Our laboratory customers run DNA tests in disposable plates and store them sealed until the result is confirmed.
We need a 96-well PCR plate with its own peelable heat-seal sheet, supplied as a matched set and thrown away after one use.

1. Volume: 2,000,000 sets a year. Aim for a works cost of EUR 0.50 a set or less.
2. Wells: 8 x 12 at 9 mm pitch, for multichannel pipettes. Each holds at least 0.2 ml to the brim.
3. Cycler: the block's holes are cones of 17° included angle, 6.0 mm across at the block's top face, and the wells sink 11 mm into them. The heated lid presses with up to 300 N and is set for well tops 15.2 to 15.8 mm above the well tips. The plate should add little delay to heating and cooling.
4. Sealer: customers have flat-headed bench sealers that give 600 N at 175 °C for 2 s. The nest carries the plate from below, around the wells.
5. Sealing: every well is closed separately against evaporation, spills and carry-over, and holds 2 bar. Samples are aqueous, some with ethanol. Service is -20 to 110 °C; hot wells are always under the lid.
6. Laying on: sheets are placed by hand, up to 2 mm off in any direction. Every well must still seal.
7. Opening: gloved fingers, no tool, at most 20 N. A partly opened sheet must stay back by itself.
8. Purity: only a plastic accepted for nucleic acid work may touch the sample.
9. Orientation: well A1 must be plain to see, and a sheet laid wrong way up must show before sealing.
10. Centrifuge: 2,000 g with 0.15 ml in each well, in an adapter that supports the wells.
11. Size: the sealed, unopened set stays within the 127.7 x 85.4 mm microplate footprint.
12. Mass: at most 15 g empty, because freight and clinical waste are charged by weight.

---

**Ninety-six seals that must also let go**

Two needs pull against each other. A well has to hold 2 bar, and the whole sheet has to come off at 20 N or less. Both act on the same weld, so I start there.

Pressure in a round mouth of diameter d loads the edge of its weld with p x d / 4. With a 5.8 mm mouth and 0.2 MPa that is 0.29 N for each millimetre of weld, which is the floor for the peel strength. The ceiling depends on how much weld the peel line crosses at once, and so on the plate's top face.

The plainest top is a flat deck with holes in it. The sheet then fuses to everything between the wells. Pulled lengthwise, an 80 mm wide sheet has an unbroken 80 mm of weld between two columns, and at 0.45 N/mm that takes 36 N. Nobody opens that neatly with gloved fingers. So each well gets a raised rim, and only the rims are welded. Each has a land from 5.8 to 6.8 mm diameter, 0.5 mm wide.

The rims stand 0.5 mm above the deck. Under the sealer's head the sheet beds down 0.2 mm round them, which leaves 0.3 mm of air over the deck. The 96 lands add up to 950 mm², so 600 N presses them at 0.63 MPa.

The direction of peeling matters as much. The longest weld on one ring lies where the line just touches the mouth: 2 x √(3.4² - 2.9²) = 3.55 mm. A lengthwise pull meets eight of these together, 28 mm. A pull from a corner, with the line travelling at 47° to the long edge, meets the rings staggered, and the worst position crosses about 17 mm. On that line the ceiling is 20 / 17 = 1.2 N/mm. At exactly 45° the line crosses two slanted rows of eight rings at once, and a pull across the width meets twelve rings together. A 0.9 N/mm sealant would hold 6.2 bar cold and take 15 N at 47°, but 16 x 2.4 x 0.9 = 35 N at 45°, 26 N lengthwise and 12 x 3.55 x 0.9 = 38 N across the width, and no hand holds an angle to 2°. So the worst pull sets the ceiling: 20 / (12 x 3.55) = 0.47 N/mm. I specify a sealant that peels at 0.45 N/mm: 19 N at worst, and a burst pressure of 4 x 0.45 / 5.8 = 0.31 MPa, or 3.1 bar cold.

**Wells that fit the block and still fill in the mould**

The block fixes the outside of each well: a 17° cone, 6.0 mm across at 11 mm above the tip. Above that the well runs nearly straight to 6.2 mm at the deck's underside, 14.2 mm up. That leaves 3.2 mm between block and deck. The rim tops are at 15.5 mm, in the middle of the lid's range.

Heat has to cross the wall, and its resistance grows with thickness. I make the cone wall 0.25 mm, about as thin as I want to fill at this volume. A 0.5 mm wall would double the resistance. The round bottom is 0.5 mm. The bore holds 0.238 ml to the brim, and its mouth opens from 5.5 to 5.8 mm to guide pipette tips.

In the centrifuge 0.15 ml stands about 11 mm deep. At 2,000 g that gives 0.22 MPa at the bottom. Even if I add the 2 bar and put the sum on the widest thin wall, the hoop stress is 0.42 x 2.7 / 0.25, under 5 MPa. Polypropylene yields at about 30 MPa.

A full skirt would let the plate stand in a robot's carrier. But 400 mm of edge, 12 mm high and 1 mm thick, is 4.3 g more, and the set would weigh about 17 g against a limit of 15. A stiff frame with separately moulded thin wells would resist bowing better, but it needs a second material and a second shot, which works against the cost aim. I keep one moulding with a 120 x 80 x 0.8 mm deck and a rib under each long edge.

A bare deck would spring back as the last wells open, and the splash can reach the eyes. The ribs are 108 mm long, 0.8 mm thick and 2.4 mm high, which leaves 0.8 mm over the block. They raise the second moment of a plain deck, bent lengthwise, from 3.4 to 13.6 mm⁴, or four times. At the very edge they leave 78 mm between them for the sealer's nest.

Medical polypropylene suits the sample, withstands 110 °C and fuses to a polypropylene sealant. With that sealant over the mouth, the sample meets only polypropylene.

**A sheet that stays where it is put**

A clear polyester film would let users see the samples, but it passes more vapour and does not stay folded. A 50 µm layer rolled to a 5 mm radius strains its face by 0.025 / 5 = 0.5%. Polyester is still elastic there and opens again. Aluminium 1050-H14 yields at roughly 0.15%, so it keeps a set and relaxes to a radius of about 10 mm. It also stops vapour and carries the sealer's heat quickly to the rims.

The sheet is therefore 0.05 mm of aluminium over 0.05 mm of peelable cast polypropylene, with 5 µm of polyurethane adhesive between them. About 25 µm of metal would be enough against pinholes; 0.05 mm is the thinnest strip our press feeds. A thinner, annealed foil would bed more easily on the rims. Whether the sealer's 600 N beds this one down fully is still to be tested.

The sheet is 80 mm wide, like the deck, and 121 mm long, so a 1 mm lip is free at the right end. A 2 mm lip would pass the footprint by about 0.5 mm on a sheet laid 2 mm off to the right. On the long sides it reaches 5 mm past the outermost rims, and a sheet laid 2 mm off still covers them by 3 mm.

The grip is the near left corner. The deck is rounded there at 3 mm and the sheet is square, so its tip stands out by 3 x (√2 - 1) = 1.2 mm. The first ring is 10 mm in from the tip, which leaves a free tab to pinch.

If the sheet is laid 2 mm inwards, its tip no longer overhangs the deck. So the deck has a finger notch in its left edge, between that corner and the label field, 16 mm wide and 5 mm deep. It leaves 5 - 2 = 3 mm of sheet to lift and over 2 mm of deck before the first rim.

The far left corner of the deck is cut by 5 mm to mark A1, and the sheet has a matching cut. Turned over or end for end, the sheet no longer matches.

**Making two million**

The plate is injection moulded, parted at the deck's underside. One half forms the cones and the ribs, which narrow to 0.7 mm so that they release. The other forms the bores and all the rims, which keeps the sealing lands in one plane. The bores taper from 5.5 to 5.4 mm over 4.3 mm, 0.66° a side, so they release from polished cores.

Twelve gates, six on each long edge, feed eight wells apiece, and no well is more than 36 mm from its gate. The melt reaches the tips last, so air must leave there. The mould is split round each tip, 1.3 mm up, and the joint shows as a 0.05 mm step. The tool allows for 1.6% shrinkage, which is 1.6 mm over the 99 mm between end columns.

Both plies are near-rectangles cut from material slit to 80 mm. The aluminium is stamped from strip and the sealant is cut on a steel-rule die. The toothed cut, 1.6 mm pitch and 0.3 mm deep, has the same phase at both ends, so one sheet's end is the next one's start, and the only waste is the corner cut.

We buy resin, aluminium strip, sealant film and adhesive; there are no bought components. The plies are bonded, and sheets and plates are packed clean. The user fills the plate, lays the sheet on sealant down, seals it and later peels from the near left corner.

**Against the brief**

- Volume and cost: not shown. The moulding cycle, the number of moulds and the price of a set have to be worked out against 2,000,000 a year and EUR 0.50 before the tools are ordered. One moulding in one material, no skirt and a sheet with almost no waste serve the cost.
- Wells: met, 96 at 9 mm pitch and 0.238 ml.
- Cycler fit: met, with the cone as given and rims at 15.5 mm. The lid's 300 N is 3.1 N a well. Thermal delay is to be tested.
- Sealer: 0.63 MPa on the lands; weld quality is to be tested. A deck bowed by uneven cooling would seal badly, so flatness needs watching. A nest wider than 78 mm would carry the ribs and not the deck, so how far customers' nests reach under the deck is to be checked before the mould is cut.
- Separate closure and 2 bar: met cold by calculation, at 3.1 bar. The weld is weaker hot, so 110 °C is to be tested under the lid. At 2 bar the 96 mouths push up with 507 N against at most 300 N from the lid, so the hot weld must still carry at least 0.12 N/mm; the sealant's maker has to give its strength at 110 °C before release. Neat ethanol at 110 °C reaches about 3.5 bar, above the rating. That could burst hot, and a stronger weld would not peel at 20 N, so the instructions limit hot runs to 2% ethanol by volume and 0.15 ml a well. At 110 °C the water then gives 1.43 bar, the shut-in air 1.41 bar and the ethanol about 0.1 bar; less the 1.01 bar outside, that is 1.9 bar. Samples with more ethanol can be stored cold but not run hot, and whether any customer needs that is to be asked. Knocks at -20 °C, where polypropylene is brittle, are also to be tested.
- Laying on: met, 3 mm of cover left at the worst edge.
- Opening: the pull is met by calculation at 8 N from the corner at 47°, 17 N at exactly 45° (16 x 2.4 x 0.45) and 13 N lengthwise, where eight rings open together. Across the width it is 19 N (12 x 3.55 x 0.45), still under the 20 N allowed. That leaves little room for a strong batch of sealant, so the purchase specification must bar any batch above 0.46 N/mm, the instructions show the corner and the direction, and the peak pull is to be tested. Gripping the sheet in gloves is to be tested too, above all when it is laid 2 mm inwards and only the notch frees it. The flap stays back by calculation.
- Purity: met for the plate, in medical polypropylene. The sealant is polypropylene too, but a peelable retort grade, and its maker must confirm that it is accepted for nucleic acid work.
- Orientation: met by the matching cut corners.
- Centrifuge: met, under 5 MPa.
- Size: met, 121.3 x 80 mm over the sheet's teeth when it is laid true. Laid 2 mm off to the right, its soft lip ends 63.3 mm from the wells' centre, and the footprint ends at 63.85 mm.
- Mass: met. The plate is 11.0 g with its ribs and the sheet 1.7 g, about 12.7 g in all.

I accept some limits. Without a skirt the plate has no standard robot footprint. The 38 x 4 mm label field on the left margin is hidden while the foil is on. Bleach attacks the bare aluminium. A peeled ring does not seal again without heat.

One hazard I don't accept, and it stays open: the last wells need a slow hand, or the deck springs back and splashes. That can reach the eyes, and whether the ribs stop the splash is to be tested. If they don't, the deck must be made thicker.

design.py (build123d, millimetres) builds the pieces and their assembly, and ends with product, the parts list, where each made piece names the folder of its shop programs. Its other words: bodies: what moves as one, the first standing still; joins: how the copies of a body hold; joints: a tree, each at 0 in the pose drawn; loose: taken away before the rest moves; flexible: thin and springy; order: each copy with the way it comes from, and how far; show: about six seconds of the product at work; set: formed after fitting; limbs: a latch, tab or flap that bends as part of its piece; yearly: how many are made in a year; spec: the ratings, loads, sizes and flows of such a product.

FILE: design.py
"""Peelable foil heat seal on a low-profile, non-skirted 96-well PCR plate, with one corner peeled back."""
from math import ceil, cos, degrees, radians, sin, sqrt, tan

from build123d import *


# Plate
PITCH, COLUMNS, ROWS = 9, 12, 8  # 96-well microplate pattern
HEIGHT = 15.5  # low profile, from the well tips to the rims
DECK_L, DECK_W, DECK_T, DECK_R = 120, 80, 0.8, 3  # the far right corner is rounded like the near ones
CUT_CORNER = 5  # marks well A1, as the microplate standard has it
NOTCH_DEPTH, NOTCH_R, NOTCH_Y = 5, 9, -28  # a fingertip lifts the sheet here, even if it is laid 2 mm inwards
RIB_L, RIB_H, RIB_DRAFT = 108, 2.4, 0.05  # under each long edge, as thick as the deck, and clear of the block
LABEL_L, LABEL_W, LABEL_DEPTH, LABEL_MARGIN = 38, 4, 0.1, 1  # label field
SHOULDER_D, CONE_ANGLE, CONE_L = 6, 17, 11  # the cone of a 0.2 ml PCR tube, for standard cycler blocks
WALL, BOTTOM_T = 0.25, 0.5  # of the cone and its round bottom
VENT_STEP = 0.05  # the ring round each tip, where the mould is split to let the air out
NECK_D = 6.2  # where a well meets the deck's underside
BORE_FOOT_D, BORE_D, MOUTH_D = 5.4, 5.5, 5.8  # the bore has draft, and its lead-in guides pipette tips
RIM_D, LAND_D, RIM_H = 7, 6.8, 0.5  # the sealant fuses to the land on top of each rim
ROOT = 0.2
DECK_TOP = HEIGHT - RIM_H
DECK_UNDER = DECK_TOP - DECK_T
CONE_HALF = radians(CONE_ANGLE / 2)
TIP_R = (SHOULDER_D / 2 / tan(CONE_HALF) - CONE_L) / (1 / sin(CONE_HALF) - 1)  # the ball that closes the cone
VENT_Z = TIP_R * (1 - sin(CONE_HALF))

# Sheet: a barrier of aluminium foil, laminated to a sealant film
FOIL_MATERIAL = "aluminium 1050-H14"
SEALANT_MATERIAL = "PP medical"  # cast film of a peelable retort grade, corona treated on its back
FOIL_T = 0.05
SEALANT_T, GLUE_T = 0.05, 0.005
PEEL_STRENGTH = 0.45  # of that grade, in newtons a millimetre of weld: a well bears 3 bar cold, 1.5 times its rating
OVERHANG = 1  # free lip at the right end, within the footprint even on a sheet laid 2 mm off
SHEET_L, SHEET_W, SHEET_T = DECK_L + OVERHANG, DECK_W, SEALANT_T + GLUE_T + FOIL_T
TOOTH_PITCH, TOOTH_H = 1.6, 0.3  # left by the cut-off blade
IMPRINT_D, DISH_D, IMPRINT_H = 6.9, 5.7, 0.2  # left by each rim under the hot platen; it sags into the mouth
IMPRINT_SLOPE, DISH_SLOPE = 35, 12
RIDGE_W, RIDGE_H, LIP_DROP, LIP_ANGLE = 5, 0.4, 0.3, 35  # the lip rises over the deck's edge and turns down
PEEL_DEPTH, PEEL_WAY = 40, 47  # the peel line: how far from the corner, and which way it travels
CURL_R, CURL_ANGLE = 10, 130  # one even curl without wrinkles
CURL_L = CURL_R * radians(CURL_ANGLE)
SHEET_Z = HEIGHT - IMPRINT_H

WELLS = GridLocations(PITCH, PITCH, COLUMNS, ROWS).locations
# The plies have their origin on the peel line, under the sealant, with +x toward the peeled corner.
PEEL_LINE = Pos(-DECK_L / 2, -DECK_W / 2) * Rot(Z=PEEL_WAY + 180) * Pos(-PEEL_DEPTH, 0)
SHEET_CENTRE = PEEL_LINE.inverse()
SHEET_PLACE = Pos(Z=SHEET_Z) * PEEL_LINE
RINGS = [(SHEET_CENTRE * well).position for well in WELLS]


def make_plate():
    outward = Vector(cos(CONE_HALF), -sin(CONE_HALF))
    cone_start = Vector(0, TIP_R) + outward * TIP_R
    shoulder, dome_end = Vector(SHOULDER_D / 2, CONE_L), cone_start - (VENT_STEP, VENT_STEP)
    floor_r = TIP_R - (WALL - BOTTOM_T * sin(CONE_HALF)) / (1 - sin(CONE_HALF))
    floor_end = Vector(0, BOTTOM_T + floor_r) + outward * floor_r
    bore_foot = (BORE_FOOT_D / 2, floor_end.Y + (BORE_FOOT_D / 2 - floor_end.X) / tan(CONE_HALF))
    neck, rim_root, collar = (NECK_D / 2, DECK_UNDER), (RIM_D / 2, DECK_TOP), RIM_D / 2 + 2 * ROOT
    with BuildPart() as well:
        with BuildSketch(Plane.XZ) as section:
            with BuildLine():
                TangentArc((0, 0), dome_end, tangent=(1, 0))
                Polyline(dome_end, cone_start, shoulder, neck, (collar, DECK_UNDER), (collar, DECK_TOP), rim_root,
                         (LAND_D / 2, HEIGHT), (MOUTH_D / 2, HEIGHT), (BORE_D / 2, DECK_TOP),
                         bore_foot, floor_end)
                RadiusArc(floor_end, (0, BOTTOM_T), floor_r)
                Line((0, BOTTOM_T), (0, 0))
            make_face()
            chamfer([section.vertices().sort_by_distance(p)[0] for p in (neck, rim_root)], ROOT)
        revolve(axis=Axis.Z)

    with BuildPart() as plate:
        with BuildSketch(Plane.XY.offset(DECK_UNDER)) as deck:
            Rectangle(DECK_L, DECK_W)
            chamfer([v for v in deck.vertices() if v.X < 0 < v.Y], CUT_CORNER)
            fillet([v for v in deck.vertices() if not v.X < 0 < v.Y], DECK_R)
            with Locations((-DECK_L / 2 - NOTCH_R + NOTCH_DEPTH, NOTCH_Y)):
                Circle(NOTCH_R, mode=Mode.SUBTRACT)
            with Locations(WELLS):
                Circle(collar, mode=Mode.SUBTRACT)
        extrude(amount=DECK_T)
        with BuildSketch(Plane.YZ):
            foot = DECK_T / 2 - RIB_DRAFT
            with Locations((DECK_T / 2 - DECK_W / 2, DECK_UNDER), (DECK_W / 2 - DECK_T / 2, DECK_UNDER)):
                Polygon((-foot, -RIB_H), (foot, -RIB_H), (DECK_T / 2, 0), (-DECK_T / 2, 0), align=None)
        extrude(amount=RIB_L / 2, both=True)
        with BuildSketch(Plane.XY.offset(DECK_TOP)):
            with Locations((-DECK_L / 2 + LABEL_MARGIN + LABEL_W / 2, 0)):
                Rectangle(LABEL_W, LABEL_L)
        extrude(amount=-LABEL_DEPTH, mode=Mode.SUBTRACT)
        with Locations(WELLS):
            add(well.part)
    return plate.part


def toothed_edge(x):
    """A cut across the web at x, from the front edge to the back."""
    steps = round(2 * SHEET_W / TOOTH_PITCH)
    return [(x + TOOTH_H * (k % 2), -SHEET_W / 2 + k * TOOTH_PITCH / 2) for k in range(steps + 1)]


def sheet_outline():
    """The flat sheet as it is sold. Its cut corner matches the plate's only with the sealant down."""
    left, back = -DECK_L / 2, SHEET_W / 2
    left_end = [(x, y) for x, y in toothed_edge(left) if y < back - CUT_CORNER + TOOTH_H]
    return [*toothed_edge(left + SHEET_L), (left + CUT_CORNER, back), *reversed(left_end)]


def make_blank(low, high):
    """The flat ply between two levels over the sheet's underside."""
    with BuildPart() as blank:
        with BuildSketch(Pos(Z=low) * SHEET_CENTRE):
            Polygon(*sheet_outline(), align=None)
        extrude(amount=high - low)
    return blank.part


def peeled(x, y=0, z=0):
    """Where a point of the flat sheet lies once the corner is curled back."""
    turn = min(max(x, 0), CURL_L) / CURL_R
    return Pos(0, y, CURL_R) * Rot(Y=-degrees(turn)) * Pos(x - CURL_R * turn, 0, z - CURL_R)


def layer(low, high):
    """All that lies between two levels over the sheet's underside, along the curl."""
    stations = (-SHEET_L, 0, CURL_L / 2, CURL_L, PEEL_DEPTH)
    under, over = ([peeled(x, z=z).position for x in stations] for z in (low, high))
    with BuildPart() as band:
        with BuildLine() as section:
            for side in (under, over):
                Line(side[:2])
                ThreePointArc(side[1:4])
                Line(side[3:])
            Line(under[0], over[0])
            Line(under[-1], over[-1])
        extrude(Face(section.wire()), amount=SHEET_L, both=True)
    return band.part


def imprints(level):
    """The rings that the 96 rims leave, on the face at that level."""
    top = level + IMPRINT_H
    outer, inner = ([(d / 2 + (top - z) / tan(radians(slope)), z) for z in (level - IMPRINT_H, top + IMPRINT_H / 4)]
                    for d, slope in ((IMPRINT_D, IMPRINT_SLOPE), (DISH_D, -DISH_SLOPE)))
    corners, band = outer + inner[::-1], layer(level, top)
    with BuildPart() as ring:
        with BuildSketch(Plane.XZ):
            Polygon(*corners, align=None)
        revolve(axis=Axis.Z)
    with BuildPart() as marks:
        with Locations([p for p in RINGS if p.X < -PITCH / 2]):
            add(ring.part)
        for x, y, _ in (p for p in RINGS if p.X >= -PITCH / 2):  # on the flap they bend with the curl
            hoops = [Wire(Edge.make_spline([peeled(x + a.position.X, y + a.position.Y, z).position
                                            for a in PolarLocations(r, 16).local_locations], periodic=True))
                     for r, z in corners]
            add(Solid.make_loft(hoops + hoops[:1], ruled=True))
        add(band, mode=Mode.INTERSECT)
    return marks.part


def lip_profile(low, high):
    """The sealed ply seen from the front: flat, then the ridge and the lip."""
    edge = DECK_L / 2
    path = [Vector(-edge - 1, 0), Vector(edge - RIDGE_W, 0), Vector(edge, RIDGE_H),
            Vector(edge + OVERHANG + 2 * TOOTH_H, -LIP_DROP)]
    under, over = ([p + (0, z) for p in path] for z in (low, high))
    with BuildPart() as profile:
        with BuildSketch(SHEET_CENTRE * Plane.XZ.location):
            with BuildLine():
                for side in (under, over):
                    Line(side[:2])
                    Spline(side[1:], tangents=[(1, 0), (1, -tan(radians(LIP_ANGLE)))])
                Line(under[0], over[0])
                Line(under[-1], over[-1])
            make_face()
        extrude(amount=SHEET_W, both=True)
    return profile.part


def make_ply(low, high):
    """One ply of the sheet, as sealed on the plate and peeled at one corner."""
    flat = Pos(Z=-low) * make_blank(low, high).faces().sort_by(Axis.Z)[0]
    band, lip, bumps, hollows = layer(low, high), lip_profile(low, high), imprints(high), imprints(low)
    with BuildPart() as curl:
        for x in sorted([0, CURL_L, *(v.X for v in flat.vertices() if 0 < v.X < CURL_L)]):
            span = flat.intersect(Edge.make_line((x, -SHEET_L), (x, SHEET_L))).edges()[0]
            with BuildSketch(peeled(x, span.center().Y) * Plane.YZ.location):
                Rectangle(span.length, 1)
        loft(ruled=True)
        add(band, mode=Mode.INTERSECT)
    with BuildPart() as ply:
        extrude(flat.split(Plane.YZ, Keep.BOTTOM), amount=1, both=True)
        add(lip, mode=Mode.INTERSECT)
        add(curl.part)
        tip = flat.split(Plane.YZ.offset(CURL_L), Keep.TOP)
        extrude(peeled(CURL_L) * Pos(-CURL_L, 0, low) * tip, amount=high - low, dir=Plane(peeled(CURL_L)).z_dir)
        add(bumps)
        add(hollows, mode=Mode.SUBTRACT)
    return ply.part


def make_sealant():
    return make_ply(0, SEALANT_T)


def make_foil():
    return make_ply(SHEET_T - FOIL_T, SHEET_T)


def peel_force(advance):
    """The pull on the flap once the peel line has gone so far on: it follows the length of weld that the line crosses."""
    def chords(d):
        return sum(sqrt(max(d**2 - 4 * (ring.X + advance) ** 2, 0)) for ring in RINGS)
    return round(PEEL_STRENGTH * (chords(LAND_D) - chords(MOUTH_D)), 1)


if __name__ == "__main__":
    assembly = Compound(children=[
        Location() * make_plate(),  # Plate-1
        SHEET_PLACE * make_sealant(),  # Sealant-1
        SHEET_PLACE * make_foil(),  # Foil seal-1
    ])

# Peeling: the line rolls on from ring to ring, and the hand goes straight up and back at half the sheet's slope.
LAST_RING = ceil(LAND_D / 2 - min(ring.X for ring in RINGS))  # how far the line has yet to go
HAND_GAIN = 2 * sin(radians(CURL_ANGLE / 2))  # the hand's travel for each millimetre of that
DRAW_OFF = round(HAND_GAIN * LAST_RING, 1)
HAND_WAY = list((SHEET_PLACE * Rot(Y=-90 - CURL_ANGLE / 2)).x_axis.direction)
ROW_STEP, ROW_SWING = PITCH / sqrt(2), 25  # to the next slanted row of wells, and the flap's swing that opens it
CREASE = SHEET_PLACE * Pos(-ROW_STEP, 0, SHEET_T)
FOLDS = {"peel": "Foil seal-1", "peel sealant": "Sealant-1"}
FLAP_TIP = list((SHEET_PLACE * peeled(PEEL_DEPTH - 6)).position)
DECK_EDGE = [0, -DECK_W / 2, DECK_TOP - DECK_T / 2]
SHEET_TOP = [0, 0, HEIGHT + SHEET_T]

product = {
    "name": "Peelable foil heat seal on a 96-well PCR plate",
    "yearly": 2000000,
    "pieces": {
        "Plate": {"folder": "plate", "material": "PP medical", "finish": "clear"},
        "Foil seal": {"folder": "foil_seal", "material": FOIL_MATERIAL, "finish": "aluminium", "flexible": True, "set": True},
        "Sealant": {"folder": "sealant", "material": SEALANT_MATERIAL, "finish": "clear", "flexible": True, "set": True},
    },
    "bodies": {"plate": ["Plate-1"], "foil": ["Foil seal-1", "Sealant-1"]},
    "joins": [["Sealant-1", "Foil seal-1", "glue"],  # two-part polyurethane laminating adhesive, over the whole face
              ["Sealant-1", "Plate-1", "weld"]],  # the heat seal: a peelable ring on each rim, 175 C for 2 s
    "joints": [{"name": "draw off", "type": "slide", "on": "plate", "moves": "foil", "at": FLAP_TIP,
                "axis": HAND_WAY, "range": [0, DRAW_OFF], "loose": True}],
    "limbs": [{"name": name, "of": ply, "box": [[-ROW_STEP, -SHEET_L, -1], [PEEL_DEPTH, SHEET_L, PEEL_DEPTH]],
               "at": list(CREASE.position), "axis": list(-CREASE.y_axis.direction), "range": [0, ROW_SWING]}
              for name, ply in FOLDS.items()],
    # The plate is filled, the laminated sheet goes on flat and is heat sealed; the corner is peeled afterwards.
    "order": [{"put": ["Plate-1"]},
              {"group": "sheet", "steps": [{"put": ["Sealant-1"]}, {"put": ["Foil seal-1"], "from": [0, 0, 1], "travel": 40}]},
              {"put": ["@sheet"], "from": [0, 0, 1], "travel": 40}],
    "show": [{"move": dict.fromkeys(FOLDS, ROW_SWING), "seconds": 2}, {"move": {"draw off": DRAW_OFF}, "seconds": 4}],
    "spec": {
        "size": [SHEET_L, SHEET_W, None], "grams": 13,  # empty
        "mates": [["Plate-1", "pitch 9"]],  # the wells have the cone of a 0.2 ml tube, but not its length
        "wetted": ["Plate-1", "Sealant-1"], "meets": ["water", "ethanol"], "range_c": [-20, 110], "bar": 2, "rcf": 2000,
        "celsius": [-20, 110],
        "acts": [
            {"act": "lay the sheet on", "joint": "draw off", "from": DRAW_OFF, "to": 0, "grip": "peel", "at": FLAP_TIP,
             "hold": "Plate-1", "by": ["weight"], "curve": [[DRAW_OFF, -0.01], [0, -0.01]], "source": "worked"},
            {"act": "heat seal", "mate": "heat sealer", "from": 0, "to": IMPRINT_H, "grip": "Foil seal-1", "at": SHEET_TOP,
             "hold": "Plate-1", "by": ["the sealant melting and the foil yielding over the rims, at 175 C for 2 s"],
             "curve": [[0, 0], [IMPRINT_H / 2, 120], [IMPRINT_H, 600]], "source": "estimated"},
            {"act": "lift", "mate": "bench", "from": 0, "to": 20, "grip": "Plate-1", "at": DECK_EDGE,
             "by": ["weight"], "curve": [[0, 0.12], [20, 0.12]], "source": "worked"},
            {"act": "plate in nest", "mate": "PCR block", "from": 0, "to": CONE_L, "grip": "Plate-1", "at": DECK_EDGE,
             "by": ["the cones seating in the block"], "source": "estimated",
             "curve": [[0, -0.12], [CONE_L - 1, -0.12], [CONE_L, 5]]},
            # While the wells are hot, the cycler's lid backs the sheet over every mouth.
            {"act": "heated lid clamp", "mate": "heated lid", "from": 0, "to": 0.3, "grip": "Foil seal-1", "at": SHEET_TOP,
             "hold": "Plate-1", "by": ["the rims and cones bearing between lid and block"], "source": "estimated",
             "curve": [[0, 0], [0.3, 300]]},
            {"act": "plate from block", "mate": "PCR block", "from": 0, "to": CONE_L, "grip": "Plate-1", "at": DECK_EDGE,
             "by": ["the cones sticking in the block"], "source": "estimated",
             "curve": [[0, 0], [0.3, 4], [1, 0.12], [CONE_L, 0.12]]},
            # The grip is the flap. On a sealed plate its tip overhangs the deck's round corner, and is free for 10 mm.
            # The notch beside it lets a finger lift a sheet that was laid too far in.
            {"act": "seal peel", "joint": "draw off", "from": 0, "to": DRAW_OFF, "grip": "peel", "at": FLAP_TIP,
             "hold": "Plate-1", "by": ["adhesive: the sealant, fused to the rims"],
             "source": "worked from the rings and the sealant's peel strength",
             "curve": [[round(HAND_GAIN * k, 1), peel_force(k)] for k in range(LAST_RING + 1)]},
        ],
    },
}
